**Product brief: four-wheeled outdoor mobile manipulator**

**Who needs it and why**
- A university robotics group tests navigation and handling on campus paths, gravel and short grass.
- It needs one vehicle that maps its surroundings, drives itself and handles small objects.
- Two units a year.

**What it must do**
- Drive at 0.8 m/s or more, and climb ramps of 10%.
- Turn on the spot on dry paving with its arm parked.
- Pass over loose objects 70 mm high.
- Handle 3 kg, with its centre at the tool face, out to 900 mm from the arm's shoulder.
- Hold a tool at one point and angle while the arm moves round an obstacle such as a branch.
- Map all round in three dimensions, with a full sweep every 2 s.
- Detect obstacles ahead and behind, over 160° each, out to 20 m.
- Run for 3 h on a charge.

**Limits**
- Pass a 900 mm gate.
- Ride upright in a van bay 1,800 mm long and 1,450 mm high.
- No more than 170 kg ready to work.

**Safety**
- With a stop pressed, halt from full speed within 0.5 m on level ground.
- Stand on a 10% ramp without power, whatever the arm's position.
- Two people must be able to push a dead vehicle away.

**Environment and interfaces**
- Outdoors, with dust and passing showers.
- Tool interface: ISO 9409-1-50-4-M6.
- Researchers add and move equipment often, using hand tools.

## Design

**What the ground and the gate ask**

I start with the turn on the spot, because it sets the drive. Four steered wheels would need four more drives and pivots. Two driven wheels with castors turn easily, but a small castor stops at a 70 mm object. So I fix all four wheels straight and let them skid.

The wheels are then dragged sideways on half the wheelbase and driven on half the track, so I want a short base and a wide track. ATV tyres of 533 mm on a 570 mm wheelbase leave 37 mm between them. A track of 600 mm with 180 mm tyres makes 780 mm, which leaves 60 mm a side in the gate.

With the arm parked at the tail, I estimate 480 N on each rear wheel. At a grip of 0.8, the turn asks 480 × 0.8 × 285/300 × 0.267 = 97 Nm of that wheel. The 10% ramp is mild by comparison: 153 kg × 9.81 × 0.0995 = 149 N for the whole vehicle.

**Four wheels, four drives**

A motor in the hub without gears would have to give those 97 Nm itself. Chains from one motor a side would run in the dust. I give each wheel a 2.4 Nm motor and a closed two-stage helical gearbox: 81/18 × 96/18 = 24. That yields 2.4 × 24 × 0.94 = 54 Nm lasting and 100 Nm at peak. At 215°/s the tyre runs at 1.0 m/s.

With the arm stretched aft, the two rear wheels may carry almost everything, 750 N each, and scrub with 600 N. The axle runs in a bearing in the gear case and another in a tube outside the side plate, 129.5 mm apart. The wheel's middle lies 55.5 mm beyond the outer one. Bending there is 600 × 0.267 + 750 × 0.0555 = 202 Nm, or 131 MPa in 25 mm of 42CrMo4. The hub sits on a 1:10 cone. An M10 screw at 50 Nm pulls with about 25 kN, and friction then carries some 220 Nm; a key backs it up.

A spring-applied 1 Nm brake behind each motor gives 24 Nm at the wheel, or 90 N at the ground, without counting the gears' friction. If the front wheels carry nothing, the rear pair still holds 180 N against the ramp's 149 N. Pull knobs on the end plates open the brakes by Bowden cable, so a dead vehicle can be pushed.

**Chassis and frame**

Each axle's two gearboxes bolt to one aluminium drive housing, which also holds two controllers. Milled from solid, it would start as a 26 kg block. Sand casting suits four a year and asks for 1.2° of draft, bosses under the threads, and milled joint faces. Two 5 mm laser-cut side plates tie the housings together. Two 73 V, 380 Wh packs hang under each housing, with their lowest face 88 mm above the ground.

Above the folded deck stands a frame of 20 × 20 slotted profile, 1,055 × 430 mm, with its top at 615 mm. Welded tube would be stiffer for its mass, but researchers move equipment often, and slot nuts let them do so with a hex key. Clear acrylic panes roof the computers.

**Where the arm goes**

On top of the frame, the same arm base would put the shoulder at 982 mm and take up the deck. I put it on an 8 mm platform across the side plates' tails, with the shoulder at 665 mm. The price is that its axis lies 437 mm behind the rear axle. Stretched aft with 3 kg, the arm pulls with about 23 kg·m about the rear wheels. The 125 kg vehicle answers with at least 125 × 0.285 = 36 kg·m.

Six axes would fix the elbow for each tool position. The branch case wants the elbow free to swing, so there are seven. The shoulder-to-elbow distance is 522 mm and elbow to tool face 497 mm, so reach is 1,019 mm.

Every joint has a frameless motor, a strain wave reducer with a crossed-roller output bearing, and a brake. All are hollow for the cables. Four sizes cover seven joints:

- Shoulder: the payload takes 3 × 9.81 × 1.02 = 30 Nm, and about 13 kg of links centred 0.55 m out take 70 Nm. That makes 100 Nm against 134.
- Waist: on the ramp it sees a tenth of that, 10 Nm against 67.
- Elbow: 14.6 Nm of payload and about 14 of links, against 34.
- Upper arm roll: the elbow's 40 mm offset adds about 4 Nm, so roughly 33 against 34. This is the tightest joint.
- Wrist pitch and forearm roll: 3 × 9.81 × 0.139 = 4 Nm and a little over 1 for the hand, against 7.7.
- Tool roll: almost nothing with the load centred, against 7.7.

Housings and links are 6061 aluminium, turned or milled. Covers are printed in PA12, since no mould pays at this number.

**Eyes above the arm**

The mapping laser must look over the parked arm, so it stands on a two-tier sheet tower with its centre at 1,197 mm. A fixed multi-beam unit would leave gaps between beams. I lay a single-plane scanner on its side and spin it; a slip ring carries its leads. A 0.2 Nm gear motor and a 20:60 belt give 0.57 Nm. At 264°/s a turn takes 1.4 s. Two printed lobes shield the scanner, with a 32 mm slot between them.

A 190° scanner sits on the nose. A compact one hangs under the arm with its plane at 233.5 mm, so I end the side plates' tails at 245 mm.

**Power, stops and cables**

A separate 48 V, 10 Ah battery feeds computers, sensors and arm, so a flat drive pack doesn't blind the vehicle. The stop buttons and radio stop hold a two-channel relay loop. Losing either channel closes the wheel and arm brakes.

A proximity switch stands in the rear pane, 4 mm under the parked arm's fork. It is 548 mm from the shoulder, so 0.4° below the parked angle the fork would strike it, and at that angle so would a roll of some 6° that lowers the elbow. Over the frame the arm's controller therefore lets the shoulder go no lower than parked, and rolls the upper arm only once it is raised. When it doesn't see the fork, two relays cut the drive units' run lines, so the wheels stay braked while the arm works. It sees the upper arm only, but the elbow then lies 495 mm ahead of the shoulder, and the 497 mm beyond it can't hang the load out behind. The computers check all the joints' angles too before they drive off, in case the switch sticks.

The arm's bus runs from board to board and crosses each joint along its axis. The main looms lie in clips along the left rail, and the drive units' stop leads run inside the chassis.

**Building and opening it**

Gearboxes and motors go into the housings first, then side plates, axle tubes and deck. Equipment, frame, panes, tower and arm follow, and the wheels go on last. Four screws hold each pack; whether its plug parts from the lead inside the housing as it drops is to be tested. The hatch lifts after four, and a wheel comes off after four.

**Check against the brief**

- Speed and ramp: met, 1.0 m/s against 0.8; 810 N of lasting thrust against 149 N.
- Turn on the spot: to be tested. 97 Nm is just inside the peak, above the lasting torque, and so for seconds only. The panes still to come add to it, so the test needs them fitted. Above 100 Nm the gears need a higher ratio, for which the speed leaves room.
- Obstacles of 70 mm: not shown yet. The packs hang 88 mm up on unloaded tyres, so these must sag by less than 18 mm; that must be measured, and their pressure set by it.
- Reach: met, 1,019 mm against 900.
- 3 kg payload: met by calculation at all joints but the upper arm roll. Its 33 Nm against 34 rests on estimated masses, so the links must be weighed and the sum redone; above 34 it needs a larger reducer. A tool that holds its load well beyond the tool face overloads the roll joint first, and then the wrist.
- Moving round an obstacle with the tool still: met by the seventh axis, short of full stretch.
- Mapping: met, 1.4 s a turn against 2.
- Obstacle detection: the 160° are met as drawn, with 190° ahead and some 230° between the rear tyres. Missed for objects that don't reach the scanners' planes, 234 mm up behind and some 450 mm up ahead. Whether the mapping laser finds lower ones in time is to be tested. A person lying down could be under either plane, so both scanners must come lower, the front one below the bumper bar. How low rough ground allows is to be tested, and so is the 20 m range: a beam 200 mm up meets the ground there once the tyres at one end sag 200 / 20,000 × 570 = 5.7 mm more than at the other.
- Three hours: met by calculation for the equipment with the arm parked. The equipment takes about 140 W from 480 Wh, which is 3.4 h. The drive packs allow 507 W on average; a steady 10% climb takes 149 W and the open brakes 44, but what rolling, skidding and losses add must be measured. Missed if the arm works throughout: its open brakes alone add 36 W and leave 2.7 h. The payload battery must grow beyond 176 × 3 = 528 Wh, by what the arm's motors prove to draw; that costs mass and deck room. It must stay ahead of the front axle, since 13 N more on each rear wheel takes the turn on the spot from 97 Nm to the peak of 100.
- Size: met, 1,591 × 780 × 1,290 mm with the arm parked, against 1,800 × 900 × 1,450.
- Mass: estimated at 150 kg against 170, to be weighed with the panes and larger battery.
- Stop: four brakes give 360 N, so 0.21 m, and about 0.3 m with a 0.1 s delay, against 0.5. Met by calculation with the arm parked. The stop is 0.24 g; I estimate that as little as 0.19 g may lift the front when backing with the loaded arm stretched aft, so this needs a test. The wheels therefore drive only while the switch in the rear pane sees the arm parked; reaching on the move is lost. Whether jolts on gravel trip that switch, or knock the fork against it, is to be tested.
- Ramp without power: the brakes meet it, 180 N against 149 N. Tipping is to be tested: with the arm stretched aft and downhill, the slope adds an estimated 7 kg·m to the arm's 23, against 36.
- Pushing a dead vehicle: to be tested. The knobs open all four brakes, but the gears still turn with the wheels, and any turn drags the tyres sideways.
- Showers and dust: missed. The computers have a roof but mostly open sides, and between hatch and power panel that roof has gaps, right above the front computer's sockets. Rain gets in at both, so panes must close them. Their shape is still to be worked out: on the rails' outer faces they would meet the tyres, on the left rail's inner face the cable clips, and leads pass through the roof's gaps. The computers' heat then needs a test. The arm's joints and the head's open belt drive have no seals drawn either, and need them.
- Tool interface: met for spigot, threads, pin and recess. The tool face stands 18 mm above the roll joint's output, so the cable socket in the recess ends 7 mm below it and a solid centring boss goes in; at 13 mm only 2 mm would be left. Such a boss covers the socket, so a tool that takes its power there needs a hollow one.
- Moving equipment: met on the frame's top rails, where new nuts enter the upper and lower slots at the ends once the caps are off. In the side slots the corner posts' screws bar the way, and must come out first. The crossbars between the posts must come off for new nuts. The screw places on the deck are fixed, so it is missed there: the deck needs a grid of clinch nuts.

Two compromises remain. There is no suspension, so only the tyres follow rough ground. The outriggers pass 15 mm from the tyres' flanks. How far these give sideways in a scrub, at 480 × 0.8 = 384 N, must be measured, and the wheels set further out if need be. The flat reducers' flange sizes also need checking against the supplier's drawing before the links are cut.

Not yet in the model that follows:

- The lower scanners. These hold up its release.
- The panes that close the computers' sides and roof, the seals, the larger battery and the deck's grid of nuts. These hold it up too, since the brief asks for showers, dust, three hours and equipment that moves.

design.py (build123d, millimetres) builds the pieces and their assembly, and ends with product, the parts list, where each made piece names the folder of its shop programs. Its other words: bodies: what moves as one, the first standing still; joins: how the copies of a body hold; joints: a tree, each at 0 in the pose drawn; couples: gears, screws, belts and cables; rolls: how it runs on the floor; cables: drawn only; order: each copy with the way it comes from, and how far; show: about six seconds of the product at work; along: threaded on before the wire is fixed; yearly: how many are made in a year; spec: the ratings, loads, sizes and flows of such a product; drives: what moves each axis; tools: tool points with their payload. Part 1 of 6:

FILE: design.py
"""A four-wheel skid-steer outdoor robot with a spinning 3D laser and a seven-axis arm. x is ahead, y to its left."""

import functools
import math
from types import SimpleNamespace

from build123d import *


# Wheels
TYRE_D, TYRE_W, LUG_H, LUGS, CARCASS = 533, 180, 6, 18, 6
WHEELBASE, TRACK = 570, 600
AXLE_Z = TYRE_D / 2
RIM_T, RIM_BEND, BEAD_D, RIM_W, BEAD_GRIP = 2, 2.5, 254, 140, 3  # 10 x 5.5 inch bead seats
WHEEL_PCD, WHEEL_BOLTS, HUB_BOSS_D = 110, 4, 35
SEAL_TRACK = 24.9  # 25 h11, so that the bearing passes it freely
TAPER, TAPER_GRIP, HUB_SCREW = 1 / 10, 0.02, 10  # the hub's cone, which its screw draws so tight at 50 N m that it carries 220 N m by friction
VALVE_D = 11.5

# Gearbox, 24 to 1 in two helical stages; z runs outward from its back, x from the axle to the motor
HELIX, PRESSURE_ANGLE, BACKLASH = 15, 20, 0.1
FAST_M, FAST_PINION, FAST_WHEEL = 1, 18, 81
SLOW_M, SLOW_PINION, SLOW_WHEEL = 1.25, 18, 96
LAY_X = SLOW_M * (SLOW_PINION + SLOW_WHEEL) / 2 / math.cos(math.radians(HELIX))
INPUT_X = LAY_X + FAST_M * (FAST_PINION + FAST_WHEEL) / 2 / math.cos(math.radians(HELIX))
GEARBOX_DIP = 30
CASE_FLOOR, CASE_H, COVER_T, CASE_WALL, CASE_R, CASE_NOSE_R = 15, 51, 13, 11, 77, 54
GEARBOX_H, END_PLAY = CASE_H + COVER_T, 0.2
FAST_Z, FAST_B, SLOW_Z, SLOW_B = 17, 11, 30, 18
MOTOR_PCD, MOTOR_PILOT, MOTOR_D, MOTOR_L, BELL_PCD, BELL_T = 62, 40, 96, 93, 90.5, 8
WHEEL_BRAKE_D, WHEEL_BRAKE_L, WHEEL_BRAKE_PCD, WHEEL_BRAKE_RECESS, STUB_D, LEVER_R, ENCODER_SEAT_T = 56, 32, 48, 34.5, 8, 41, 6
TUBE_PILOT, TUBE_PCD, TUBE_FLANGE = 60, 78, 8.5
SEAT_LEAD, RING_LEAD, RING_PASSAGE = (0.5, 45), (2, 30), 62  # depth and angle of the lead-ins for bearings and for the axle tube's O-ring; the side plate's hole, which that ring passes untouched
SLIP, PRESS, K5, N7, H7 = 0.05, 0.03, 0.01, 0.01, 0.01  # off a spigot that slips in; on a seat that is pressed; on a bearing's journal; off its bore; on the bore of one that floats

# Chassis
CHASSIS_X, CHASSIS_Y, CHASSIS_TOP, CHASSIS_LOW, SIDE_T = 460, 175, 385, 165, 5
NOSE_X, NOSE_Z = 502, (275, 240, 205, 185)
TAIL_X, SHEET, BEND_R, DECK_LIP = -850, 2, 2, 20
TAIL_LOW, TAIL_KNEE = 245, -630  # the tail's lower edge stays over the rear scanner's plane as far as the tyres let it see
DECK_Z = CHASSIS_TOP + SHEET
TUB_X, TUB_LOW, TUB_TOP, TUB_FLOOR, TUB_END, TUB_SIDE, DRAFT = 166, 146, 282, 6, 5, 11, 1.2
GASKET_T, LID_T, MOTOR_SEAL, PLUG_SEAL, LID_GLAND, BOARD_BOSS_H = 1, 4, 100, 26, 25, 5
LID_BOSS, LID_BOSS_H, BOWDEN_GLAND, BOWDEN_GLAND_AT = 14, 17, 20, (0, -48)
TUB_Y = CHASSIS_Y - SIDE_T - GEARBOX_H
WHEEL_Z = TRACK / 2 - TUB_Y  # the wheel's middle plane, from the gearbox's back
PACK_L, PACK_W, PACK_H, PACK_X, PACK_PLUG, PACK_SEAT = 150, 330, 58, 78, (22, 55), 9
TIE, TIE_UP_Y, TIE_FRONT_Y = 15, 95, 120
KEY_Y, KEY_Z = (-60, 10, 60), 350
PACK_INLET, RELEASE_KNOB = (110, 320), (-110, 320)
DRIVE_BOARD, DRIVE_BOARD_HOLES, BOARD_T = (100, 170), (90, 160), 1.6

# Frame of 20 x 20 profile, slot 6
BAR, SLOT, LIP, SLOT_DEPTH, CORE_D, CORE_THREAD = 20, 6.2, 1.6, 6.1, 4.2, 13
FRAME_FRONT, FRAME_REAR, FRAME_Y, FRAME_TOP = 545, -510, 215, 615
RAIL_Y, RAIL_Z, POST_Y = FRAME_Y - BAR / 2, FRAME_TOP - BAR / 2, CHASSIS_Y + BAR / 2
POST_X, MID_POST_X = (FRAME_FRONT - BAR / 2, FRAME_REAR + BAR / 2), 15
OUTRIGGER_Z, CROSS_Z = 290, (370, 515)
OUTRIGGER_ROOT, FRONT_BOLTS = 375, (390, 448)
BUMPER_X, BUMPER_L, BUMPER_D, FOAM_BACK = (685, -863), (750, 390), 40, -13
PANE_T, PANE_HOLE, HATCH_X, HATCH_BAND = 4, 7, (2, 236), 34  # the wide holes let the acrylic grow
GUARD_X, GUARD_LOW, NAME_PLATE = (30, 262), 455, (180, 46)
PARK_SWITCH, PARK_SWITCH_H, PARK_LEAD = (-204, -178), 43, (104, 569)  # in the rear pane, its face 4 under the parked arm's fork; where its lead leaves the power panel's back
LOOM_X, LOOM_Z, LOOM_D, CLIP_ARM = (220, 60, -130, -330), 470, 13, 14

# Equipment
PANEL_X, PANEL_BACK, PANEL_Y, PANEL_TOP, PANEL_SILL = 456, 290, 150, 600, 488
PLUGS = [(-41, 574), (68, 581), (68, 558), (68, 535), (94, 584), (94, 538)]
BREAKERS = [(34, 586), (34, 562), (34, 538), (118, 586), (118, 540)]
MAIN_KEY, CHARGE_SOCKET, LAMPS, RESET_KEY = (-85, 572), (-54, 545), [(-8, 585), (-8, 535)], (-8, 562)
RELEASE_KEY = (420, 468)  # on the panel's left wall
ROOF_LIP, ROOF_EAVES, ROOF_FOAM, BACK_GROMMETS = 20, 8, (3, 2), [(84, 505), (-70, 505)]  # the foam's thickness, free and squeezed
HANDLE_Y, HANDLE_Z = (20, 100), 504
COMPUTER, COMPUTER_X, COMPUTER_FEET, BUFFER_H = (220, 280, 125), (150, -230), (190, 304), 15
AUX_BATTERY, AUX_X, AUX_FEET = (150, 240, 95), 368, (110, 260)
IMU_AT, GPS_AT, SENSOR_FEET = (-50, 0), (-60, 60), 48  # on the deck; on the tower's top, from its middle
POWER_BOARD, POWER_BOARD_HOLES, POWER_BOARD_AT = (130, 90), (120, 80), (370, 545)
STOP_AT, STOP_BOX, STOP_BOW, STOP_FEET = (-137, 542), (82, 86, 54), 4, 60
SCANNER_W, SCANNER_H, SCANNER_Z, SCANNER_FEET = 124, 150, 368, (84, 70)
MOUNT_T, PANEL_THREAD, WIDE_THREAD, SOCKET_THREAD, PANEL_PLAY = 3, 12, 22, 16, 0.3
PANEL_HOLE, KEY_THREADS = PANEL_THREAD + PANEL_PLAY, (WIDE_THREAD, WIDE_THREAD, PANEL_THREAD)

# Tower and pendant
TOWER_X, TOWER_L, TOWER_W, TIER_H, TOWER_FLANGE, TOP_T = 330, 180, 214, (180, 161), 24, 4
TOWER_Z = FRAME_TOP + BAR
TOWER_TOP = TOWER_Z + sum(TIER_H) + TOP_T
TOWER_BOLT_X, TIER_BOLT_X, PANEL_BOLT_Z, PERFORATION = 80, 60, 55, 12.5
PENDANT, PENDANT_FEET, PENDANT_WALL = (87, 147, 33), (75, 136), 2
PENDANT_STOP, PENDANT_KEYS, DIGIT_AT = (22, 47), [(-32, 47), (-14, 47), (-16, 19)], (24, 20)
LAMP_X, LAMP_Y = (-21, -6, 9), (-10, -22, -34, -46, -58)
COIL_AT = (337, 720)
PENDANT_BOARD, PENDANT_BOARD_Y, PENDANT_BOARD_HOLES = (78, 72), -27, (68, 62)
HEAD_BOARD, HEAD_BOARD_HOLES = (80, 60), (70, 50)

# Spinning head; z from the tower's top
NECK_D, NECK_T, NECK_GAP, NECK_PCD, SLEEVE_D = 100, 20, 17, 76, 88
NECK_TOP = 2 * (NECK_T + NECK_GAP)
NECK_LEAD_R, NECK_LEAD_TURN, SLEEVE_SEAMS = 46, -20, (26, 50)
SPINDLE_D, SPINDLE_BORE, COLUMN_H, COLUMN_FLANGE, COLUMN_PCD = 20, 12, 50, 12, 39
BELT_PITCH, BELT_W, BELT_TEETH, MOTOR_PULLEY, HEAD_PULLEY, BELT_CENTRES = 2, 6, 110, 20, 60, 68.82
TABLE_Z, TABLE_T, TABLE_D = 162, 10, 88
BALL_Z, BALL_D, BALL_SKIRT, BALL_WALL, BALL_SEAM, SCAN_SLOT, HEAD_TURN = 217, 186, 153, 2.5, 76, 32, -31
LOBE_FEET, CRADLE_FEET, SCAN_PLANE, FLAG_R = (25, 25), (10, -32), 61, 33

# Arm
ARM_X, PLATFORM_T = -722, 8
PLATFORM_Z, POST_Z = OUTRIGGER_Z + TIE / 2, OUTRIGGER_Z + BAR / 2
PLATFORM_TIES = (ARM_X - 75, ARM_X + 75)
REAR_BOLTS = (-392, *PLATFORM_TIES)
PEDESTAL_H, PEDESTAL_FOOT, PEDESTAL_PCD, SHOULDER_Z = 102, 10, 142, 665
FLOOR_PLATE, FLOOR_SCREWS, ARM_GLAND, ARM_GLAND_X, REAR_SCANNER_X = 104, 84, 20, 32, -14  # under the pedestal
DRAINS, DRAIN_D = [(0, -39), (0, 39)], 5  # in the floor plate
BUS_D, WRIST_BUS_D, BUS_OFF, USB_OFF = 5, 3.5, 1.9, -2.7  # the arm's bus before and behind the wrist's fuse; how far it and the camera's lead lie off a joint's axis
YOKE_T, CHEEK_Y, CHEEK_T, CHEEK_R, CHEEK_BOLTS, CHEEK_DOWELS = 17, 77, 15, 62, (-40, 0, 40), (-20, 20)
COVER_R, COVER_IN, COVER_SEAM, COVER_OUT, COVER_WALL = 79, 52, 100, 170, 2.5
DRUM_D, DRUM_W, DRUM_BORE, DRUM_FACE, TRUNNION_PCD = 104, 96, 84, 70, 94
UPPER_D, UPPER_BORE, ROLL_X, ELBOW_X, ELBOW_OFFSET = 90, 85, 365, 520, 40
FORK_GAP, FORK_T, FORK_R, ROOT_W, ROOT_D, ROLL_COLLAR = 86, 8, 45, 70, 97, 12
FOREARM_D, RING_X, FOREARM_ROLL_X, WRIST_X = 84, 146, 232, 358
WRIST_D, WRIST_R, WRIST_FACE, WRIST_LOW, HAND_X = 80, 36, 22, -33, 104
WAIST, SHOULDER, ROLL, ELBOW, FOREARM_ROLL, WRIST = -22, 5.5, 0, 103, 8, -84  # as the arm is parked
JOINT_BOARD_D, JOINT_BOARD_BORE, BRAKE_PCD, BRAKE_H, CUP_FLANGE, PILOT, LEAD_BUSH = 54, 17, 42, 10, 4, 2, 4
OUTPUT_RING, OUTPUT_RING_H, LINER_BUSH_H, OUTPUT_DOWEL = 16, 3, 5, 5

# Where the plugs stand on each board
DRIVE_PLUGS = {"right motor": (42, 66), "left motor": (-42, -66), "right encoder": (26, 79), "left encoder": (-26, -79), "battery": (43, 16), "charger": (44, -18), "bus": (-44, 20), "keys": (-44, 48),
               "stop": (-44, -16), "brake": (44, 42), "release": (-44, 66)}
POWER_PLUGS = {"battery": (57, -24), "breakers": (57, 11), "stop loop": (28, -39), "front drive": (-60, -20), "rear drive": (-52, -20), "router": (-60, 0), "scanner": (-60, 12), "receiver": (-14, -39), "lamps": (22, 39),
               "pendant": (7, -39), "reset": (6, 39), "release": (44, -39), "charger": (42, 39), "usb": (-34, -39), "head": (-10, 39), "parked": (-60, 24)}
HEAD_PLUGS = {"supply": (22, -22), "motor": (-22, 22), "zero": (-4, 23), "slip ring": (18, 22)}
PENDANT_PLUGS = {"lead": (-18, 31), "keys": (12, 31)}
JOINT_PLUGS = {"in": (-19, 0), "out": (9.5, 16.5), "motor": (10.5, -18.2), "brake": (17.5, 12)}

# Frameless motors: outside, stack, length over the windings, air gap's diameter, rotor's bore, bare rim
MOTORS = {"Wheel": (85, 23, 34, 63, 51, 2.2), "Large": (85, 13, 24, 63, 51, 2.2), "Medium": (60, 10, 19, 43, 33, 1.8), "Small": (50, 8, 16, 35, 26, 1.6)}
BRAKES = {"Large": (80, 20, 2), "Medium": (50, 20, 0.6), "Small": (50, 12, 0.2)}  # outside, bore, N m
# The arm's four joint sizes. z = 0 is the seat of the reducer's flange, its output looks up. The two large ones are stock hollow units, of size 32 and 25
# The two flat ones are flat hollow units of size 20 and 14: flanges of 90 and 70, with 12 and 8 holes for M3 on circles of 84 and 64
JOINTS = {
    "Shoulder": SimpleNamespace(od=147, flange=11, pcd=132, count=12, screw=5, body=115, depth=32.5, out_z=25, out_d=97, out_pcd=72, out_count=12, out_thread=7.5, flat=False, bore=36, shaft=44,
                                in_d=54, in_z=-39.5, in_pcd=45, in_screw=4, in_thread=4.5, cup=121, stack_z=-42.5, floor_z=-63.5, bearing="6804", hollow=14, liner=10, lead_r=36.5, motor="Large", brake="Large", ratio=160),
    "Waist": SimpleNamespace(od=115, flange=9, pcd=102, count=12, screw=4, body=90, depth=27.5, out_z=21, out_d=76, out_pcd=57, out_count=12, out_thread=6, flat=False, bore=29, shaft=35,
                             in_d=42, in_z=-33.5, in_pcd=35.5, in_screw=3, in_thread=4.5, cup=95, stack_z=-39.5, floor_z=-60.5, bearing="6804", hollow=14, liner=10, lead_r=36.5, motor="Large", brake="Medium", ratio=100),
    "Medium": SimpleNamespace(od=90, flange=7, pcd=84, count=12, screw=3, body=64, depth=13, out_z=16, out_d=54, out_pcd=40, out_count=12, out_thread=8, flat=True, bore=19, shaft=24,
                              in_d=32, in_z=-17, in_pcd=26.5, in_screw=3, in_thread=7.5, cup=69, stack_z=-21, floor_z=-38, bearing="6804", hollow=14, liner=10, lead_r=21, motor="Medium", brake="Medium", ratio=160),
    "Small": SimpleNamespace(od=70, flange=5, pcd=64, count=8, screw=3, body=52, depth=10, out_z=13, out_d=40, out_pcd=25, out_count=8, out_thread=7, flat=True, bore=11, shaft=16,
                             in_d=24, in_z=-13, in_pcd=18.5, in_screw=2.5, in_thread=7.5, cup=56, stack_z=-17, floor_z=-31, bearing="6801", hollow=8, liner=5, lead_r=21, motor="Small", brake="Small", ratio=100),
}
SHOULDER_UNIT, WAIST_UNIT, MEDIUM, SMALL = JOINTS.values()

# Standard parts
PITCH = {2.5: 0.45, 3: 0.5, 4: 0.7, 5: 0.8, 6: 1, 8: 1.25, 10: 1.5}
CLEAR = {2.5: 2.9, 3: 3.4, 4: 4.5, 5: 5.5, 6: 6.6, 8: 9}
CAP_HEAD = {2.5: (4.5, 2), 3: (5.5, 2.5), 4: (7, 3), 5: (8.5, 4), 6: (10, 5), 8: (13, 6), 10: (16, 8)}  # ISO 4762: head, key
BUTTON_HEAD = {3: (5.7, 1.65, 2), 4: (7.6, 2.2, 2.5), 5: (9.5, 2.75, 3)}  # ISO 7380: head, height, key
BEARINGS = {"6001": (12, 28, 8), "6002": (15, 32, 9), "6005": (25, 47, 12), "6205": (25, 52, 15), "6801": (12, 21, 5), "6804": (20, 32, 7)}
SEATS = {name: round(outside - N7, 2) for name, (_, outside, _) in BEARINGS.items()}
FLOATING_SEATS = {name: round(outside + H7, 2) for name, (_, outside, _) in BEARINGS.items()}
CLINCH_NUT, CLINCH_POST, BOARD_POST = 5.4, 4.2, 8  # the holes of a self-clinching nut M4 and standoff M3; a board's height over its seat
CORD, SQUEEZE = 2, 0.8  # an O-ring's cord; the share of its thickness that a seal keeps
UP, DOWN = (Align.CENTER, Align.CENTER, Align.MIN), (Align.CENTER, Align.CENTER, Align.MAX)
CUT = Mode.SUBTRACT


# ---------------------------------------------------------------- sketches and features that many pieces share

def polar(r, angle):
    return r * math.cos(math.radians(angle)), r * math.sin(math.radians(angle))


def ring(pcd, count, start=0):
    return [polar(pcd / 2, start + k * 360 / count) for k in range(count)]


def grid(length, width, x=0, y=0):
    return [(x + i * length / 2, y + k * width / 2) for i in (-1, 1) for k in (-1, 1)]


def chamfered(points):
    """The corners of a polygon; a third number breaks that corner by so much."""
    out = []
    for before, corner, after in zip(points[-1:] + points[:-1], points, points[1:] + points[:1]):
        for other in (before, after) if len(corner) == 3 else ():
            share = corner[2] / math.dist(corner[:2], other[:2])
            out.append(tuple(a + (b - a) * share for a, b in zip(corner[:2], other)))
        out += [corner] * (len(corner) == 2)
    return out


def half_section(points):
    """The sketch of a round piece from its (diameter, z, chamfer) corners."""
    return Face(Wire.make_polygon([(r, 0, z) for r, z in radii(points)]))


def radii(points):
    return chamfered([(p[0] / 2, *p[1:]) for p in points])


def rounded(points, plane=Plane.XY):
    """The sketch of a polygon; a third number is that corner's radius."""
    face = Face(Wire.make_polygon([p[:2] for p in points]))
    for p in points:
        if len(p) == 3:
            face = face.fillet_2d(p[2], [min(face.vertices(), key=lambda v: math.dist((v.X, v.Y), p[:2]))])
    return plane * (face if face.normal_at().Z > 0 else -face)


def pear(r1, r2, distance, plane=Plane.XY):
    """The sketch round a circle at the origin and one further along x."""
    lean = math.degrees(math.acos((r1 - r2) / distance))
    (x1, y1), (x2, y2) = polar(r1, lean), polar(r2, lean)
    a, b, c, d = (x1, y1), (x1, -y1), (distance + x2, -y2), (distance + x2, y2)
    return plane * Face(Wire([Edge.make_three_point_arc(a, (-r1, 0), b), Edge.make_line(b, c), Edge.make_three_point_arc(c, (distance + r2, 0), d), Edge.make_line(d, a)]))


def bent(points, t, plane, r=BEND_R):
    """The sketch of sheet t thick that lies to the left of a line of corners, bent at an inner radius r."""
    ways = [(Vector(b) - Vector(a)).normalized() for a, b in zip(points, points[1:])]
    lefts = [Vector(-w.Y, w.X) for w in ways]
    near, far = [points[0]], [tuple(Vector(points[0]) + lefts[0] * t)[:2]]
    for p, a, b in zip(points[1:-1], lefts, lefts[1:]):
        turns_left = a.cross(b).Z > 0
        near.append((*p, r + t * turns_left))
        far.append((*tuple(Vector(p) + (a + b) * (t / (1 + a.dot(b))))[:2], r + t * (not turns_left)))
    return rounded([*near, points[-1], tuple(Vector(points[-1]) + lefts[-1] * t)[:2], *far[::-1]], plane)


def top(z):
    return Plane.XY.offset(z)


def under(z):
    """A face that looks down; its x is the piece's, its y is turned over."""
    return Plane((0, 0, z), (1, 0, 0), (0, 0, -1))


def front(x):
    return Plane.YZ.offset(x)


def right(y):
    """A face at y that looks to -y, with x and z as its own x and y."""
    return Plane.XZ.offset(-y)


def radial(d, z, count, start=0):
    """Planes that touch a cylinder about z."""
    return [Plane((*polar(d / 2, a), z), (0, 0, 1), (*polar(1, a), 0)) for a in (start + k * 360 / count for k in range(count))]


def holes(face, points, d, depth):
    with Locations(*[Location(face) * Pos(*p) for p in points]):
        Cylinder(d / 2, depth, align=DOWN, mode=CUT)


def pegs(face, points, d, height):
    with Locations(*[Location(face) * Pos(*p) for p in points]):
        Cylinder(d / 2, height, align=UP)


def tapped(face, points, size, depth):
    """Blind threads, drilled three pitches deeper."""
    holes(face, points, size, depth)
    holes(face, points, size - PITCH[size], depth + 3 * PITCH[size])


def countersunk(face, points, size, depth):
    holes(face, points, CLEAR[size], depth)
    with Locations(*[Location(face) * Pos(*p) for p in points]):
        Cone(size / 2, 1.12 * size, 0.62 * size, align=DOWN, mode=CUT)


def lead_in(face, points, d, depth, angle):
    """A cone at the mouth of a bore, at this angle to its wall."""
    with Locations(*[Location(face) * Pos(*p) for p in points]):
        Cone(d / 2, d / 2 + depth * math.tan(math.radians(angle)), depth, align=DOWN, mode=CUT)


def counterbored(face, points, size, depth, sunk):
    holes(face, points, CLEAR[size], depth)
    holes(face, points, CAP_HEAD[size][0] + 1, sunk)


def block(x, y, z, r=0, mode=Mode.ADD):
    """A box between pairs of coordinates, its upright edges rounded by r."""
    corners = [(x[0], y[0]), (x[1], y[0]), (x[1], y[1]), (x[0], y[1])]
    extrude(rounded([(*c, r) if r else c for c in corners], top(z[0])), z[1] - z[0], mode=mode)


def both(half):
    return -half, half


def turned(section):
    with BuildPart() as piece:
        revolve(half_section(section), Axis.Z)
    return piece.part


def along_x(section, mode=Mode.ADD):
    revolve(Plane.YZ * half_section(section), Axis.X, mode=mode)


def radial_x(d, x, count, start=45):
    return [Plane(Location(Plane.YZ) * Location(p)) for p in radial(d, x, count, start)]


def tube_section(outside, inside, low, high, edge=0.3):
    return [(inside, low, edge), (outside, low, edge), (outside, high, edge), (inside, high, edge)]


CENTRE = [(0, 0)]


# ---------------------------------------------------------------- standard parts

def hex_socket(z, key, depth):
    extrude(rounded(ring(key / math.cos(math.pi / 6), 6), top(z)), -depth, mode=CUT)


def make_cap_screw(d, length):
    head, key = CAP_HEAD[d]
    with BuildPart() as screw:
        revolve(half_section([(0, -length), (d, -length, 0.1 * d), (d, 0), (head, 0), (head, d, 0.1 * d), (0, d)]), Axis.Z)
        hex_socket(d, key, d / 2)
    return screw.part


def make_button_screw(d, length):
    head, height, key = BUTTON_HEAD[d]
    with BuildPart() as screw:
        revolve(half_section([(0, -length), (d, -length, 0.1 * d), (d, 0), (head, 0), (head, 0.2 * height), (0.8 * head, 0.7 * height), (0.5 * head, height), (0, height)]), Axis.Z)
        hex_socket(height, key, 0.6 * height)
    return screw.part


def make_countersunk_screw(d, length):
    with BuildPart() as screw:
        revolve(half_section([(0, -length), (d, -length, 0.1 * d), (d, -0.62 * d), (2.24 * d, 0), (0, 0)]), Axis.Z)
        hex_socket(0, BUTTON_HEAD[d][2], d / 3)
    return screw.part


def make_tapping_screw(d, length):
    with BuildPart() as screw:
        revolve(half_section([(0, -length), (d, -length, 0.3 * d), (d, 0), (5.6, 0), (5.6, 2.4, 0.9), (0, 2.4)]), Axis.Z)
        block(both(1.5), both(0.3), (1.2, 2.4), mode=CUT)
        block(both(0.3), both(1.5), (1.2, 2.4), mode=CUT)
    return screw.part


def make_set_screw(d, length):
    with BuildPart() as screw:
        revolve(half_section([(0, -length), (d, -length, 0.15 * d), (d, 0, 0.1 * d), (0, 0)]), Axis.Z)
        hex_socket(0, d / 2, d / 2)
    return screw.part


def make_clinch_nut():
    return turned([(4, -0.9), (CLINCH_NUT, -0.9), (CLINCH_NUT, 0), (7.9, 0), (7.9, 2), (4, 2)])


def make_slot_nut():
    with BuildPart() as nut:
        extrude(rounded([(-5, 0), (-5, -2.1), (-3.6, -3.5), (3.6, -3.5), (5, -2.1), (5, 0)], Plane.YZ), 4, both=True)
        block(both(4), both(2.9), (0, 1.5))
        Hole(5 / 2)
    return nut.part


def make_standoff(length):
    """M3, with a stud of 6 below and a tapped hole above."""
    with BuildPart() as post:
        extrude(rounded(ring(5.5 / math.cos(math.pi / 6), 6)), length)
        pegs(under(0), CENTRE, 3, 6)
        holes(top(length), CENTRE, 3, 6.5)
    return post.part


def make_ring(outside, inside, height):
    with BuildPart() as washer:
        Cylinder(outside / 2, height, align=UP)
        Hole(inside / 2)
    return washer.part


def make_dowel(d, length):
    return turned([(0, 0), (d, 0, 0.4), (d, length, 0.4), (0, length)])


def make_insert():
    return turned([(3, -4), (4, -4), (4, 0), (3, 0)])


def make_bearing(name, inner):
    bore, outside, width = BEARINGS[name]
    race = bore + 0.32 * (outside - bore)
    return turned([(bore, 0, 0.3), (race, 0), (race, width), (bore, width, 0.3)] if inner else [(race + 0.6, 0), (outside, 0, 0.3), (outside, width, 0.3), (race + 0.6, width)])


def make_seal(shaft, outside):
    """A lip seal, 7 wide, its spring side down; its rubber case and its lip are drawn as tight as they come."""
    return turned([(outside - 3, 0), (outside + 0.2, 0, 0.4), (outside + 0.2, 7, 0.4), (shaft + 2, 7), (shaft - 0.4, 2), (shaft + 1.5, 1), (shaft + 3.5, 1), (shaft + 4, 5), (outside - 3, 5)])


def make_key(width, height, length):
    """DIN 6885 A, along z, its underside on x = 0."""
    with BuildPart() as key:
        with BuildSketch(Plane.YZ):
            SlotOverall(length, width, rotation=90)
        extrude(amount=height)
    return key.part


def make_circlip():
    """DIN 471 for a shaft of 20."""
    with BuildPart() as clip:
        Cylinder(23.4 / 2, 1.2, align=UP)
        Hole(19 / 2)
        block((5, 15), both(1.2), (0, 1.2), mode=CUT)
    return clip.part


def make_o_ring(bore):
    with BuildPart() as seal:
        Torus((bore + CORD) / 2, CORD / 2)
    return seal.part


def make_grommet(hole, wall, bore):
    return turned([(bore, -2), (hole + 2.5, -2, 0.8), (hole + 2.5, 0), (hole, 0), (hole, wall), (hole + 4, wall), (hole + 4, wall + 2, 0.8), (bore, wall + 2)])


def make_bush(hole, wall, lead=None):
    """A rubber cable bush; its flange lies on z = 0, and it is 0.2 tight in its hole. One that seals is 0.9 tight, and closes on its lead."""
    bore, shank = (lead, hole + 0.9) if lead else (hole - 2.4, hole + 0.2)
    return turned([(bore, -wall), (shank, -wall, 0.7 if lead else 0.3), (shank, 0), (hole + 3, 0), (hole + 3, 1), (bore, 1, 0.5)])


def make_cable_clip():
    """A rubber-lined P-clip; the bundle runs along y, the screw stands at x = CLIP_ARM."""
    with BuildPart() as clip:
        block((0, CLIP_ARM + 6), both(6), (0, 1.6))
        with BuildSketch(Plane.XZ), Locations((0, LOOM_D / 2 + 2.3)):
            Circle(LOOM_D / 2 + 2.3)
            Circle(LOOM_D / 2, mode=CUT)
        extrude(amount=7.2, both=True)
        holes(top(1.6), [(CLIP_ARM, 0)], 5.3, 1.6)
    return clip.part


def make_stator(size):
    """The laminated stack stands on z = 0."""
    outside, stack, _, gap, _, _ = MOTORS[size]
    with BuildPart() as stator:
        Cylinder(outside / 2, stack, align=UP)
        Hole(gap / 2)
        with PolarLocations(gap / 2, 18):
            Box(2.4, 1.2, stack, align=UP, mode=CUT)
    return stator.part


def make_windings(size):
    outside, stack, length, gap, _, rim = MOTORS[size]
    tall, outer, inner = (length - stack) / 2, outside - 2 * rim - 0.6, gap + 2.6
    with BuildPart() as coils:
        for base, end in ((0, -tall), (stack, stack + tall)):
            revolve(half_section([(inner, base), (outer, base), (outer, end, 1.2), (inner, end, 1.2)]), Axis.Z)
            with Locations((0, 0, end)), PolarLocations((outer + inner) / 4, 18):
                Box(outer - inner, 1, 1.5 * tall, mode=CUT)
    return coils.part


def make_rotor(size):
    _, stack, _, gap, bore, _ = MOTORS[size]
    with BuildPart() as rotor, Locations((0, 0, stack / 2)):
        Cylinder(gap / 2 - 0.6, stack + 4)
        Cylinder(bore / 2, stack + 4, mode=CUT)
        with PolarLocations(gap / 2 - 0.6, 20):
            Box(3, 0.5, stack + 4, mode=CUT)
    return rotor.part


def make_board(size, pattern):
    with BuildPart() as board:
        block(both(size[0] / 2), both(size[1] / 2), (0, BOARD_T))
        holes(top(BOARD_T), grid(*pattern), 3.2, BOARD_T)
    return board.part


# ---------------------------------------------------------------- wheels

def tyre_section(off, low):
    """The carcass, grown by off, down to the radius low."""
    crown, side, bead = TYRE_D / 2 - LUG_H + off, TYRE_W / 2 + off, RIM_W / 2 + min(off, 0)
    foot, heel, wide, shoulder = (low, bead), (146, bead), (208, side), (crown - 16 - off / 3, 68 + off * 0.6)
    over = lambda p: (p[0], -p[1])
    place = lambda *points: [(r, 0, z) for r, z in points]
    flank = [(heel, (176, side - 4), wide), (wide, (crown - 31 - off / 2, side - 6.5), shoulder)]
    edges = [Edge.make_line(*place(foot, heel)), *(Edge.make_three_point_arc(*place(*arc)) for arc in flank), Edge.make_three_point_arc(*place(shoulder, (crown, 0), over(shoulder)))]
    edges += [*(Edge.make_three_point_arc(*place(*map(over, arc))) for arc in flank), Edge.make_line(*place(over(heel), over(foot))), Edge.make_line(*place(over(foot), foot))]
    return Face(Wire(edges))


# Each row of lugs: outline, radius and place across of its top, tilt, and how far it lags in pitches
TREAD_LUG = [(-28, -11), (-2, -11), (6, -4), (25, -4), (28, 11), (2, 11), (-6, 4), (-25, 4)]
SHOULDER_LUG = [(-24, -6), (4, -6), (9, -2), (24, -2), (24, 6), (-24, 6)]
RIB_LUG = [(-19, 0), (-4, 9.5), (4, 9.5), (19, 0), (4, -9.5), (-4, -9.5)]
LUG_ROWS = [(TREAD_LUG, 260.5, 36, 14, 0), (SHOULDER_LUG, 252, 62, 25, 0.5), (SHOULDER_LUG, 237.5, 82, 54, 0.1)]


def make_tyre():
    pitch, lugs = 360 / LUGS, []
    rows = [(outline, r, side * z, side * tilt, lag + (side < 0) / 2, side) for outline, r, z, tilt, lag in LUG_ROWS for side in (1, -1)]
    for outline, r, z, tilt, lag, side in rows + [(RIB_LUG, TYRE_D / 2 - 1.2, 0, 0, lag, 1) for lag in (0.25, 0.75)]:
        face = Plane((r, 0, z), (0, 1, 0), (polar(1, tilt)[0], 0, polar(1, tilt)[1]))
        lug = Solid.extrude(rounded([(side * u, side * v) for u, v in outline], face), face.z_dir * -8.5)
        lugs += [lug.rotate(Axis.Z, (k + lag) * pitch) for k in range(LUGS)]
    with BuildPart() as tyre:
        revolve(tyre_section(0, (BEAD_D - BEAD_GRIP) / 2), Axis.Z)
        revolve(half_section(tube_section(TYRE_D, TYRE_D - 20, -5, 5, 0.5)), Axis.Z)  # the centre rib
        for side in (-1, 1):  # the rib that guards the rim's flange
            revolve(half_section(tube_section(BEAD_D + 54, BEAD_D + 42, side * (RIM_W / 2 - 2), side * (RIM_W / 2 + 8), 1.5)), Axis.Z)
        add(lugs)
        revolve(tyre_section(-CARCASS, BEAD_D / 2 - BEAD_GRIP), Axis.Z, mode=CUT)
        for side in (-1, 1):  # the beads grip the rim
            revolve(half_section(tube_section(BEAD_D + 16, BEAD_D - BEAD_GRIP, side * (RIM_W / 2 - 14), side * (RIM_W / 2 - 3), 1)), Axis.Z)
    return tyre.part


# The rim's outer skin from the hub to the flange, as (radius, z); each half is spun from one blank, and the two are welded all round at the foot of the well
RIM_LINE = [(HUB_BOSS_D / 2 + 0.25, 0), (92, 0), (98, 13), (108, 19), (115, 47), (BEAD_D / 2, 53), (BEAD_D / 2, RIM_W / 2), (141, RIM_W / 2), (143, 77)]
VALVE_SEAT = Plane(((RIM_LINE[3][0] + RIM_LINE[4][0]) / 2, 0, (RIM_LINE[3][1] + RIM_LINE[4][1]) / 2), (0, 1, 0), (RIM_LINE[3][1] - RIM_LINE[4][1], 0, RIM_LINE[4][0] - RIM_LINE[3][0]))


def make_rim(valve):
    with BuildPart() as rim:
        revolve(bent(RIM_LINE, RIM_T, Plane.XZ, RIM_BEND), Axis.Z)
        holes(top(RIM_T), ring(WHEEL_PCD, WHEEL_BOLTS), CLEAR[8], RIM_T)
        if valve:
            holes(VALVE_SEAT.offset(RIM_T + 1), CENTRE, VALVE_D, RIM_T + 2)
    return rim.part


def make_valve():
    return turned([(0, -RIM_T), (15, -RIM_T), (15, 0), (VALVE_D, 0), (VALVE_D, RIM_T + 0.3), (14, RIM_T + 0.3), (9, 18), (7.5, 18), (7.5, 24), (9.5, 24), (9.5, 34, 1), (0, 34)])


HUB_LOW, HUB_SEAT, HUB_DRAW, HUB_KEY_AT = -38, -3, 2, -21  # the axle ends HUB_DRAW short of the washer


def cone_d(z):
    return SEAL_TRACK - TAPER * (z - HUB_LOW)


HUB = [(cone_d(HUB_LOW) - TAPER_GRIP, HUB_LOW, 0.5), (44, HUB_LOW, 0.5), (44, -12), (128, -12, 0.5), (128, -RIM_T, 0.5), (HUB_BOSS_D, -RIM_T), (HUB_BOSS_D, 11, 0.5), (30, 11, 0.5), (30, HUB_SEAT),
       (cone_d(HUB_SEAT) - TAPER_GRIP, HUB_SEAT, 0.5)]
HUB_KEY, FAST_KEY, SLOW_KEY, BRAKE_KEY = (6, 6, 25, 3.5), (5, 5, 10, 3), (8, 7, 18, 4), (2, 2, 8, 1.2)  # DIN 6885: width, height, length, depth in the shaft
HUB_KEY_D = cone_d(HUB_KEY_AT)


def keyway_top(bore, key):
    return bore / 2 + key[1] - key[3] + 0.3


def keyway(bore, key, z):
    block((0, keyway_top(bore, key)), both(key[0] / 2), z, mode=CUT)


def key_seat(d, key, z):
    with Locations((d / 2 - key[3], 0, z)):
        add(make_key(key[0], key[1], key[2]), mode=CUT)


def make_hub():
    with BuildPart() as hub:
        revolve(half_section(HUB), Axis.Z)
        holes(top(-RIM_T), ring(WHEEL_PCD, WHEEL_BOLTS), 8, 10)
        holes(top(-RIM_T), ring(82, 4, 45), 25, 10)
        keyway(HUB_KEY_D, HUB_KEY, (HUB_LOW, HUB_SEAT))
    return hub.part


# ---------------------------------------------------------------- gearbox, packed with grease for life, and wheel motor

def pitch_d(module, teeth):
    return module * teeth / math.cos(math.radians(HELIX))


def tip_d(module, teeth):
    return pitch_d(module, teeth) + 2 * module


def lead(module, teeth):
    return math.pi * pitch_d(module, teeth) / math.tan(math.radians(HELIX))


def helical_teeth(module, teeth, z, width, hand):
    """A toothed cylinder from z up; a tooth stands on +x at its lower face."""
    r = pitch_d(module, teeth) / 2
    angle = math.atan(math.tan(math.radians(PRESSURE_ANGLE)) / math.cos(math.radians(HELIX)))
    base, root, tip = r * math.cos(angle), r - 1.25 * module, r + module
    involute = lambda a: math.tan(a) - a
    half = lambda at: math.degrees(math.pi / 2 / teeth - BACKLASH / 2 / r + involute(angle) - involute(math.acos(min(base / at, 1))))
    low, edges = max(base, root), []
    for k in range(teeth):
        spot = lambda at, side, tooth=k: (*polar(at, tooth * 360 / teeth + side * half(at)), z)
        for side in (-1, 1):
            edges.append(Edge.make_three_point_arc(spot(low, side), spot((low + tip) / 2, side), spot(tip, side)))
            edges += [Edge.make_line(spot(root, side), spot(low, side))] if low > root else []
        edges += [Edge.make_line(spot(tip, -1), spot(tip, 1)), Edge.make_line(spot(root, 1), spot(root, -1, k + 1))]
    face = Face(Wire(edges))
    return Solid.extrude_linear_with_rotation(face, (0, 0, z), (0, 0, width), hand * 360 * width / lead(module, teeth))


FAST_TOP, SLOW_TOP, SHAFT_TOP = FAST_Z + FAST_B, SLOW_Z + SLOW_B, CASE_H - END_PLAY
FAST_SEAT, SLOW_SEAT, COUPLING_BORE, COUPLING_Z = 17, 28, 10, (-4, -36)
INPUT_SHAFT = [(0, -15), (COUPLING_BORE - 0.02, -15, 0.5), (COUPLING_BORE - 0.02, COUPLING_Z[0]), (12 + K5, COUPLING_Z[0], 0.5), (12 + K5, CASE_FLOOR), (15.5, CASE_FLOOR), (15.5, FAST_Z), (tip_d(FAST_M, FAST_PINION), FAST_Z),
               (tip_d(FAST_M, FAST_PINION), FAST_TOP), (15.5, FAST_TOP), (15.5, SHAFT_TOP), (12 + K5, SHAFT_TOP), (12 + K5, CASE_H + 8, 0.5), (0, CASE_H + 8)]
LAYSHAFT = [(0, 6), (15 + K5, 6, 0.5), (15 + K5, CASE_FLOOR), (FAST_SEAT + PRESS, CASE_FLOOR, 0.3), (FAST_SEAT + PRESS, FAST_TOP), (19.5, FAST_TOP), (19.5, SLOW_Z), (tip_d(SLOW_M, SLOW_PINION), SLOW_Z),
            (tip_d(SLOW_M, SLOW_PINION), SLOW_TOP), (19.5, SLOW_TOP), (19.5, SHAFT_TOP), (15 + K5, SHAFT_TOP), (15 + K5, CASE_H + 9, 0.5), (0, CASE_H + 9)]
OUTER_BEARING_Z, AXLE_END = WHEEL_Z + HUB_LOW - 25, WHEEL_Z + HUB_SEAT - HUB_DRAW
AXLE_TIP, AXLE_THREAD = cone_d(HUB_SEAT - HUB_DRAW), 22
AXLE = [(0, 3), (25 + K5, 3, 0.5), (25 + K5, CASE_FLOOR), (SLOW_SEAT + PRESS, CASE_FLOOR, 0.5), (SLOW_SEAT + PRESS, SLOW_TOP), (31, SLOW_TOP), (31, SLOW_TOP + 6), (29, SLOW_TOP + 10), (29, OUTER_BEARING_Z - 2 * END_PLAY),
        (25 + K5, OUTER_BEARING_Z - 2 * END_PLAY), (25 + K5, OUTER_BEARING_Z + 15), (SEAL_TRACK, OUTER_BEARING_Z + 15), (SEAL_TRACK, WHEEL_Z + HUB_LOW),
        (AXLE_TIP, AXLE_END, 0.5), (0, AXLE_END)]
FAST_GEAR = [(FAST_SEAT, FAST_Z, 0.3), (tip_d(FAST_M, FAST_WHEEL), FAST_Z), (tip_d(FAST_M, FAST_WHEEL), FAST_TOP), (FAST_SEAT, FAST_TOP, 0.5)]
SLOW_GEAR = [(SLOW_SEAT, SLOW_Z, 0.5), (tip_d(SLOW_M, SLOW_WHEEL), SLOW_Z), (tip_d(SLOW_M, SLOW_WHEEL), SLOW_TOP), (SLOW_SEAT, SLOW_TOP, 0.5)]
LAY_TURN = 180 / SLOW_PINION  # a gap faces the slow gear's tooth
INPUT_TURN = 180 / FAST_PINION - LAY_TURN % (360 / FAST_WHEEL) * FAST_WHEEL / FAST_PINION
FAST_KEY_Z, SLOW_KEY_Z, HUB_KEY_Z = FAST_Z + FAST_B / 2 - 0.5, SLOW_Z + SLOW_B / 2 - 1, WHEEL_Z + HUB_KEY_AT


def toothed(section, module, teeth, z, width, hand):
    """The turned blank, with the teeth in place of its largest diameter."""
    revolve(half_section([(min(p[0], pitch_d(module, teeth) - 2.5 * module - 0.3), *p[1:]) for p in section]), Axis.Z)
    add(helical_teeth(module, teeth, z, width, hand))


def make_input_shaft():
    with BuildPart() as shaft:
        toothed(INPUT_SHAFT, FAST_M, FAST_PINION, FAST_Z, FAST_B, 1)
        block((COUPLING_BORE / 2 - 0.5, 6), both(5), (-15, -6), mode=CUT)  # flat for the coupling's screw
    return shaft.part


def make_layshaft():
    with BuildPart() as shaft:
        toothed(LAYSHAFT, SLOW_M, SLOW_PINION, SLOW_Z, SLOW_B, -1)
        key_seat(FAST_SEAT, FAST_KEY, FAST_KEY_Z)
    return shaft.part


def make_axle():
    with BuildPart() as axle:
        revolve(half_section(AXLE), Axis.Z)
        key_seat(SLOW_SEAT, SLOW_KEY, SLOW_KEY_Z)
        key_seat(HUB_KEY_D, HUB_KEY, HUB_KEY_Z)
        tapped(top(AXLE_END), CENTRE, HUB_SCREW, AXLE_THREAD)
    return axle.part


def make_fast_gear():
    with BuildPart() as gear:
        add(helical_teeth(FAST_M, FAST_WHEEL, FAST_Z, FAST_B, -1))
        revolve(half_section([(0, FAST_Z), (FAST_SEAT + 0.6, FAST_Z), (FAST_SEAT, FAST_Z + 0.3), (FAST_SEAT, FAST_TOP - 0.5), (FAST_SEAT + 1, FAST_TOP), (0, FAST_TOP)]), Axis.Z, mode=CUT)
        keyway(FAST_SEAT, FAST_KEY, (FAST_Z, FAST_TOP))
        holes(top(FAST_TOP), ring(51, 6, 30), 18, FAST_B)
    return gear.part


def make_slow_gear():
    with BuildPart() as gear:
        add(helical_teeth(SLOW_M, SLOW_WHEEL, SLOW_Z, SLOW_B, 1))
        revolve(half_section([(0, SLOW_Z), (SLOW_SEAT + 1, SLOW_Z), (SLOW_SEAT, SLOW_Z + 0.5), (SLOW_SEAT, SLOW_TOP - 0.5), (SLOW_SEAT + 1, SLOW_TOP), (0, SLOW_TOP)]), Axis.Z, mode=CUT)
        keyway(SLOW_SEAT, SLOW_KEY, (SLOW_Z, SLOW_TOP))
        holes(top(SLOW_TOP), ring(82, 8, 22.5), 25, SLOW_B)
    return gear.part


def on_case_wall(angle=None, along=None, side=1):
    """A place in the middle of the case's wall: round the axle or the nose at an angle, or a share of the way along a flank."""
    big, small = CASE_R - CASE_WALL / 2, CASE_NOSE_R - CASE_WALL / 2
    if along is None:
        return polar(big, angle) if abs(angle) > 80 else (INPUT_X + polar(small, angle)[0], polar(small, angle)[1])
    x, y = polar(big + (small - big) * along, math.degrees(math.acos((big - small) / INPUT_X)))
    return x + along * INPUT_X, side * y


CASE_LONG_BOLTS = [on_case_wall(-140), on_case_wall(along=0, side=-1), on_case_wall(along=0.6, side=-1), on_case_wall(along=0.65)]
CASE_SHORT_BOLTS = [on_case_wall(140), on_case_wall(along=0), on_case_wall(35), on_case_wall(-35)]
CASE_DOWELS, DOWEL_SLOT = [on_case_wall(180), on_case_wall(0)], 5.6
MOTOR_BOLTS, TUBE_BOLTS, COVER_SUNK = [(INPUT_X + x, y) for x, y in ring(MOTOR_PCD, 4, 45)], ring(TUBE_PCD, 6), 6.5
CASE_BEARINGS, INPUT_SEAL, SEAL_LEAD = ((0, "6005"), (LAY_X, "6002"), (INPUT_X, "6001")), 22, (1, 30)


def bearing_pocket(face, x, name, seats=SEATS):
    _, outside, width = BEARINGS[name]
    holes(face, [(x, 0)], seats[name], width)
    lead_in(face, [(x, 0)], seats[name], *SEAT_LEAD)
    holes(face, [(x, 0)], outside - 6, width + 1)  # clears the inner ring


def make_gear_case():
    """The cover lies on it metal to metal, with anaerobic flange sealant."""
    with BuildPart() as case:
        extrude(pear(CASE_R, CASE_NOSE_R, INPUT_X), CASE_H)
        pegs(under(0), [(INPUT_X, 0)], MOTOR_PILOT - SLIP, PILOT)
        extrude(pear(CASE_R - CASE_WALL, CASE_NOSE_R - CASE_WALL, INPUT_X, top(CASE_FLOOR)), CASE_H, mode=CUT)
        for x, bearing in CASE_BEARINGS:
            bearing_pocket(top(CASE_FLOOR), x, bearing)
        holes(top(CASE_FLOOR), [(INPUT_X, 0)], INPUT_SEAL, CASE_FLOOR + PILOT)
        lead_in(under(-PILOT), [(INPUT_X, 0)], INPUT_SEAL, *SEAL_LEAD)
        counterbored(top(CASE_FLOOR), MOTOR_BOLTS, 5, CASE_FLOOR, 6)
        holes(top(CASE_H), CASE_LONG_BOLTS, CLEAR[5], CASE_H)
        tapped(top(CASE_H), CASE_SHORT_BOLTS, 5, 11)
        holes(top(CASE_H), CASE_DOWELS, 5, 8)
    return case.part


def make_gear_cover():
    """Its two bearings float. The dowel at the nose places it, and the other, in a slot, keeps it from turning"""
    with BuildPart() as cover:
        extrude(pear(CASE_R, CASE_NOSE_R, INPUT_X), COVER_T)
        holes(top(COVER_T), CENTRE, TUBE_PILOT, COVER_T)
        lead_in(top(COVER_T), CENTRE, TUBE_PILOT, *RING_LEAD)
        tapped(top(COVER_T), TUBE_BOLTS, 6, 8)
        for x, bearing in CASE_BEARINGS[1:]:
            bearing_pocket(under(0), x, bearing, FLOATING_SEATS)
        counterbored(top(COVER_T), CASE_LONG_BOLTS + CASE_SHORT_BOLTS, 5, COVER_T, COVER_SUNK)
        holes(top(COVER_T), CASE_DOWELS[1:], 5, COVER_T)
        with BuildSketch(), Locations(CASE_DOWELS[0]):
            SlotOverall(DOWEL_SLOT, 5)
        extrude(amount=COVER_T, mode=CUT)
    return cover.part


TUBE_SEAT, TUBE_END = GEARBOX_H + SIDE_T, OUTER_BEARING_Z + 23
TUBE_GROOVE = (TUBE_PILOT - 2 * CORD * SQUEEZE, CASE_H + 9, 2.5)  # the O-ring's: diameter, outer edge, width
AXLE_TUBE = [(52.6, CASE_H + 3, 0.8), (TUBE_PILOT - SLIP, CASE_H + 3, 0.8), (TUBE_PILOT - SLIP, TUBE_SEAT), (96, TUBE_SEAT, 0.5), (96, TUBE_SEAT + TUBE_FLANGE, 0.5), (62, TUBE_SEAT + TUBE_FLANGE), (62, TUBE_END, 1), (40, TUBE_END, 0.5),
             (40, OUTER_BEARING_Z + 15), (SEATS["6205"], OUTER_BEARING_Z + 15), (SEATS["6205"], OUTER_BEARING_Z - 1), (52.6, OUTER_BEARING_Z - 2)]


def make_axle_tube():
    with BuildPart() as tube:
        revolve(half_section(AXLE_TUBE), Axis.Z)
        revolve(half_section(tube_section(TUBE_PILOT + 2, TUBE_GROOVE[0], TUBE_GROOVE[1] - TUBE_GROOVE[2], TUBE_GROOVE[1], 0.01)), Axis.Z, mode=CUT)
        holes(top(TUBE_SEAT + TUBE_FLANGE), TUBE_BOLTS, CLEAR[6], TUBE_FLANGE)
    return tube.part


# The motor's z runs back from its face
MOTOR_STACK_Z, MOTOR_BEARING_Z, MOTOR_REAR = 57, (40, 90), MOTOR_L + BELL_T
ENCODER_Z, BRAKE_KEY_Z, BRAKE_TURN = MOTOR_REAR + WHEEL_BRAKE_L + ENCODER_SEAT_T, MOTOR_REAR + 8, -GEARBOX_DIP  # turned so, the brake's lever stands upright
MOTOR_HOUSING = [(MOTOR_PILOT, 0, 0.5), (74, 0, 0.5), (74, 34), (MOTOR_D, 45), (MOTOR_D, MOTOR_L, 0.3), (85.05, MOTOR_L, 0.3), (85.05, MOTOR_STACK_Z), (81, MOTOR_STACK_Z), (81, 49), (SEATS["6002"], 49, 0.3), (SEATS["6002"], MOTOR_BEARING_Z[0]),
                 (27, MOTOR_BEARING_Z[0]), (27, 37.5), (MOTOR_PILOT, 37.5)]

MOTOR_SHAFT = [(0, 25), (COUPLING_BORE - 0.02, 25, 0.5), (COUPLING_BORE - 0.02, -COUPLING_Z[1]), (15 + K5, -COUPLING_Z[1], 0.5), (15 + K5, 49), (19, 49), (19, 52), (54, 52, 0.3), (54, MOTOR_STACK_Z - 2), (50.97, MOTOR_STACK_Z - 2),
               (50.97, 78, 0.5), (19, 78), (19, MOTOR_BEARING_Z[1] - END_PLAY), (15 + K5, MOTOR_BEARING_Z[1] - END_PLAY), (15 + K5, 99.5, 0.5), (STUB_D - 0.02, 99.5), (STUB_D - 0.02, ENCODER_Z + 9, 0.5), (0, ENCODER_Z + 9)]
END_BELL = [(SEATS["6002"], MOTOR_BEARING_Z[1], 0.3), (85, MOTOR_BEARING_Z[1], 0.5), (85, MOTOR_L), (MOTOR_D, MOTOR_L), (MOTOR_D, MOTOR_REAR, 0.5), (24, MOTOR_REAR), (24, MOTOR_BEARING_Z[1] + 9), (SEATS["6002"], MOTOR_BEARING_Z[1] + 9)]
ENCODER_SEAT = [(10, -0.7, 0.3), (WHEEL_BRAKE_RECESS - SLIP, -0.7, 0.3), (WHEEL_BRAKE_RECESS - SLIP, 0), (WHEEL_BRAKE_D, 0, 0.3), (WHEEL_BRAKE_D, ENCODER_SEAT_T, 0.3), (10, ENCODER_SEAT_T, 0.3)]
ENCODER_FEET, MOTOR_LEADS, WHEEL_BRAKE_BOLTS = ring(46, 2), [(0, 35)], ring(WHEEL_BRAKE_PCD, 3, 90)


def make_motor_housing():
    with BuildPart() as housing:
        revolve(half_section(MOTOR_HOUSING), Axis.Z)
        tapped(under(0), ring(MOTOR_PCD, 4, 45), 5, 13)
        tapped(top(MOTOR_L), ring(BELL_PCD, 4, 45), 3, 9.5)
        holes(radial(74, -COUPLING_Z[1] - 6, 1, -90 - INPUT_TURN)[0], CENTRE, 6.6, 20)  # for the key of the coupling's screw
    return housing.part


def make_motor_shaft():
    with BuildPart() as shaft:
        revolve(half_section(MOTOR_SHAFT), Axis.Z)
        block((COUPLING_BORE / 2 - 0.5, 6), both(5), (25, 34), mode=CUT)
        key_seat(STUB_D, BRAKE_KEY, BRAKE_KEY_Z)
    return shaft.part


def make_end_bell():
    with BuildPart() as bell:
        revolve(half_section(END_BELL), Axis.Z)
        holes(top(MOTOR_REAR), ring(BELL_PCD, 4, 45), CLEAR[3], BELL_T)
        holes(top(MOTOR_REAR), ring(WHEEL_BRAKE_PCD, 3, 90 + BRAKE_TURN), 3, BELL_T + 3)
        holes(top(MOTOR_REAR), MOTOR_LEADS, 10, BELL_T + 3)
    return bell.part


def make_wheel_brake():
    """Flange, armature and coil on three sleeves. A Bowden cable between the lever and its stop draws the armature back against the springs; all is drawn as one"""
    r = WHEEL_BRAKE_D / 2
    with BuildPart() as brake:
        for outside, low, high in ((WHEEL_BRAKE_D, 0, 3), (WHEEL_BRAKE_D - 1, 8, 11), (WHEEL_BRAKE_D, 11.2, WHEEL_BRAKE_L)):
            revolve(half_section(tube_section(outside, 15, low, high)), Axis.Z)
        pegs(top(3), WHEEL_BRAKE_BOLTS, 5.5, 9)
        for side in (-1, 1):
            block(sorted((side * (r - 1), side * (r + 2))), (-r - 5, 4), (14, 24))
        block(both(r + 2), (-r - 5, -r - 2), (14, 24))
        block(both(5), (-LEVER_R - 5, -r - 2), (14, 17), 1)
        block(both(5), (-LEVER_R - 5, 2 - r), (WHEEL_BRAKE_L - 4, WHEEL_BRAKE_L - 1), 1)
        holes(top(WHEEL_BRAKE_L), [(0, -LEVER_R)], 3, 4)
        holes(top(WHEEL_BRAKE_L), WHEEL_BRAKE_BOLTS, 3.2, WHEEL_BRAKE_L)
        holes(top(WHEEL_BRAKE_L), CENTRE, WHEEL_BRAKE_RECESS, 0.8)
    return brake.part


def make_wheel_brake_disc():
    with BuildPart() as disc:
        revolve(half_section([(STUB_D, 3.1), (40.5, 3.1), (40.5, 7.9), (14, 7.9), (14, 13), (STUB_D, 13)]), Axis.Z)
        keyway(STUB_D, BRAKE_KEY, (3, 13))
    return disc.part


def make_encoder_seat():
    """Steel, to keep the brake's field from the encoder."""
    with BuildPart() as seat:
        revolve(half_section(ENCODER_SEAT), Axis.Z)
        holes(top(ENCODER_SEAT_T), WHEEL_BRAKE_BOLTS, CLEAR[3], ENCODER_SEAT_T)
        holes(top(ENCODER_SEAT_T), ENCODER_FEET, 3, ENCODER_SEAT_T)
    return seat.part


def make_wheel_encoder():
    with BuildPart() as case:
        Cylinder(18, 13, align=UP)
        block(both(28), both(6), (0, 3), 5)
        block(both(7), (-24, -15), (4, 11))  # keyed socket
        holes(top(10), CENTRE, 28, 10)
        holes(top(3), ENCODER_FEET, CLEAR[3], 3)
    return case.part


def make_coupling_hub():
    with BuildPart() as hub:
        Cylinder(13, 20, align=UP)
        for turn in (0, 180):
            extrude(rounded([(0, 0), polar(30, turn + 22), polar(30, turn + 90), polar(30, turn + 158)], top(11)), 9, mode=CUT)
        Hole(COUPLING_BORE / 2)
        holes(front(13), [(0, 6)], 4, 9)
    return hub.part


def make_spider():
    with BuildPart() as spider:
        Cylinder(4.9, 10, align=UP)
        for turn in range(45, 360, 90):
            extrude(rounded([(0, 0), polar(13, turn - 23), polar(13, turn + 23)]), 10)
    return spider.part


# ---------------------------------------------------------------- drive housings and chassis

def gearbox_point(x, y):
    """A point of the right-hand gearbox as (x from the axle, z)."""
    along, up = polar(1, -GEARBOX_DIP), polar(1, 90 - GEARBOX_DIP)
    return x * along[0] + y * up[0], AXLE_Z + x * along[1] + y * up[1]


LID_END_BOLTS = grid(2 * TUB_X - 4, 68)
LID_SIDE_BOLTS = [(75 * k, y) for k in range(-2, 3) for y in both(TUB_Y - 5.2)]
LID_BOLTS = LID_END_BOLTS + LID_SIDE_BOLTS
PACK_BOLTS = grid(120, 140)
PACK_THREADS = [(x + side * PACK_X, y) for x, y in PACK_BOLTS for side in (-1, 1)]
FLANKS = [right(-TUB_Y), right(-TUB_Y).rotated((0, 0, 180)).offset(2 * TUB_Y)]
FLANK_THREADS = [gearbox_point(*p) for p in CASE_LONG_BOLTS]
TUB_PLUGS = [(side * (PACK_X + PACK_PLUG[0]), side * PACK_PLUG[1]) for side in (-1, 1)]


def drafted(x, y, low, high, r, floor_too=False):
    """A box that widens upward by the casting's draft, with its upright edges rounded."""
    with BuildPart() as box:
        with BuildSketch(top(low)):
            Rectangle(2 * x, 2 * y)
        extrude(amount=high - low, taper=-DRAFT)
        levels = box.edges().group_by(Axis.Z)
        fillet(levels[1] + levels[0] if floor_too else levels[1], r)
    return box.part


def tub_body(stock=0):
    """The casting's outside, with stock on its flanks."""
    return drafted(TUB_X, TUB_Y + 1.5, TUB_LOW - stock, TUB_TOP + stock, 6)


def tub_hollow(stock=0):
    """Its inside; bosses stand over all threads, so that none goes through."""
    with BuildPart() as hollow:
        add(drafted(TUB_X - TUB_END, TUB_Y - TUB_SIDE, TUB_LOW + TUB_FLOOR, TUB_TOP + stock, 3, True))
        for face in FLANKS:
            holes(face, FLANK_THREADS, 15, 15)
        holes(top(TUB_LOW + 13), PACK_THREADS, 13, 13)
        holes(top(TUB_TOP + stock), LID_END_BOLTS, 11, TUB_TOP + stock - TUB_LOW)
        holes(top(TUB_TOP + stock), LID_SIDE_BOLTS, LID_BOSS, LID_BOSS_H + stock)
        holes(top(TUB_LOW + TUB_FLOOR + BOARD_BOSS_H), grid(*DRIVE_BOARD_HOLES), 10, TUB_FLOOR + BOARD_BOSS_H)
    return hollow.part
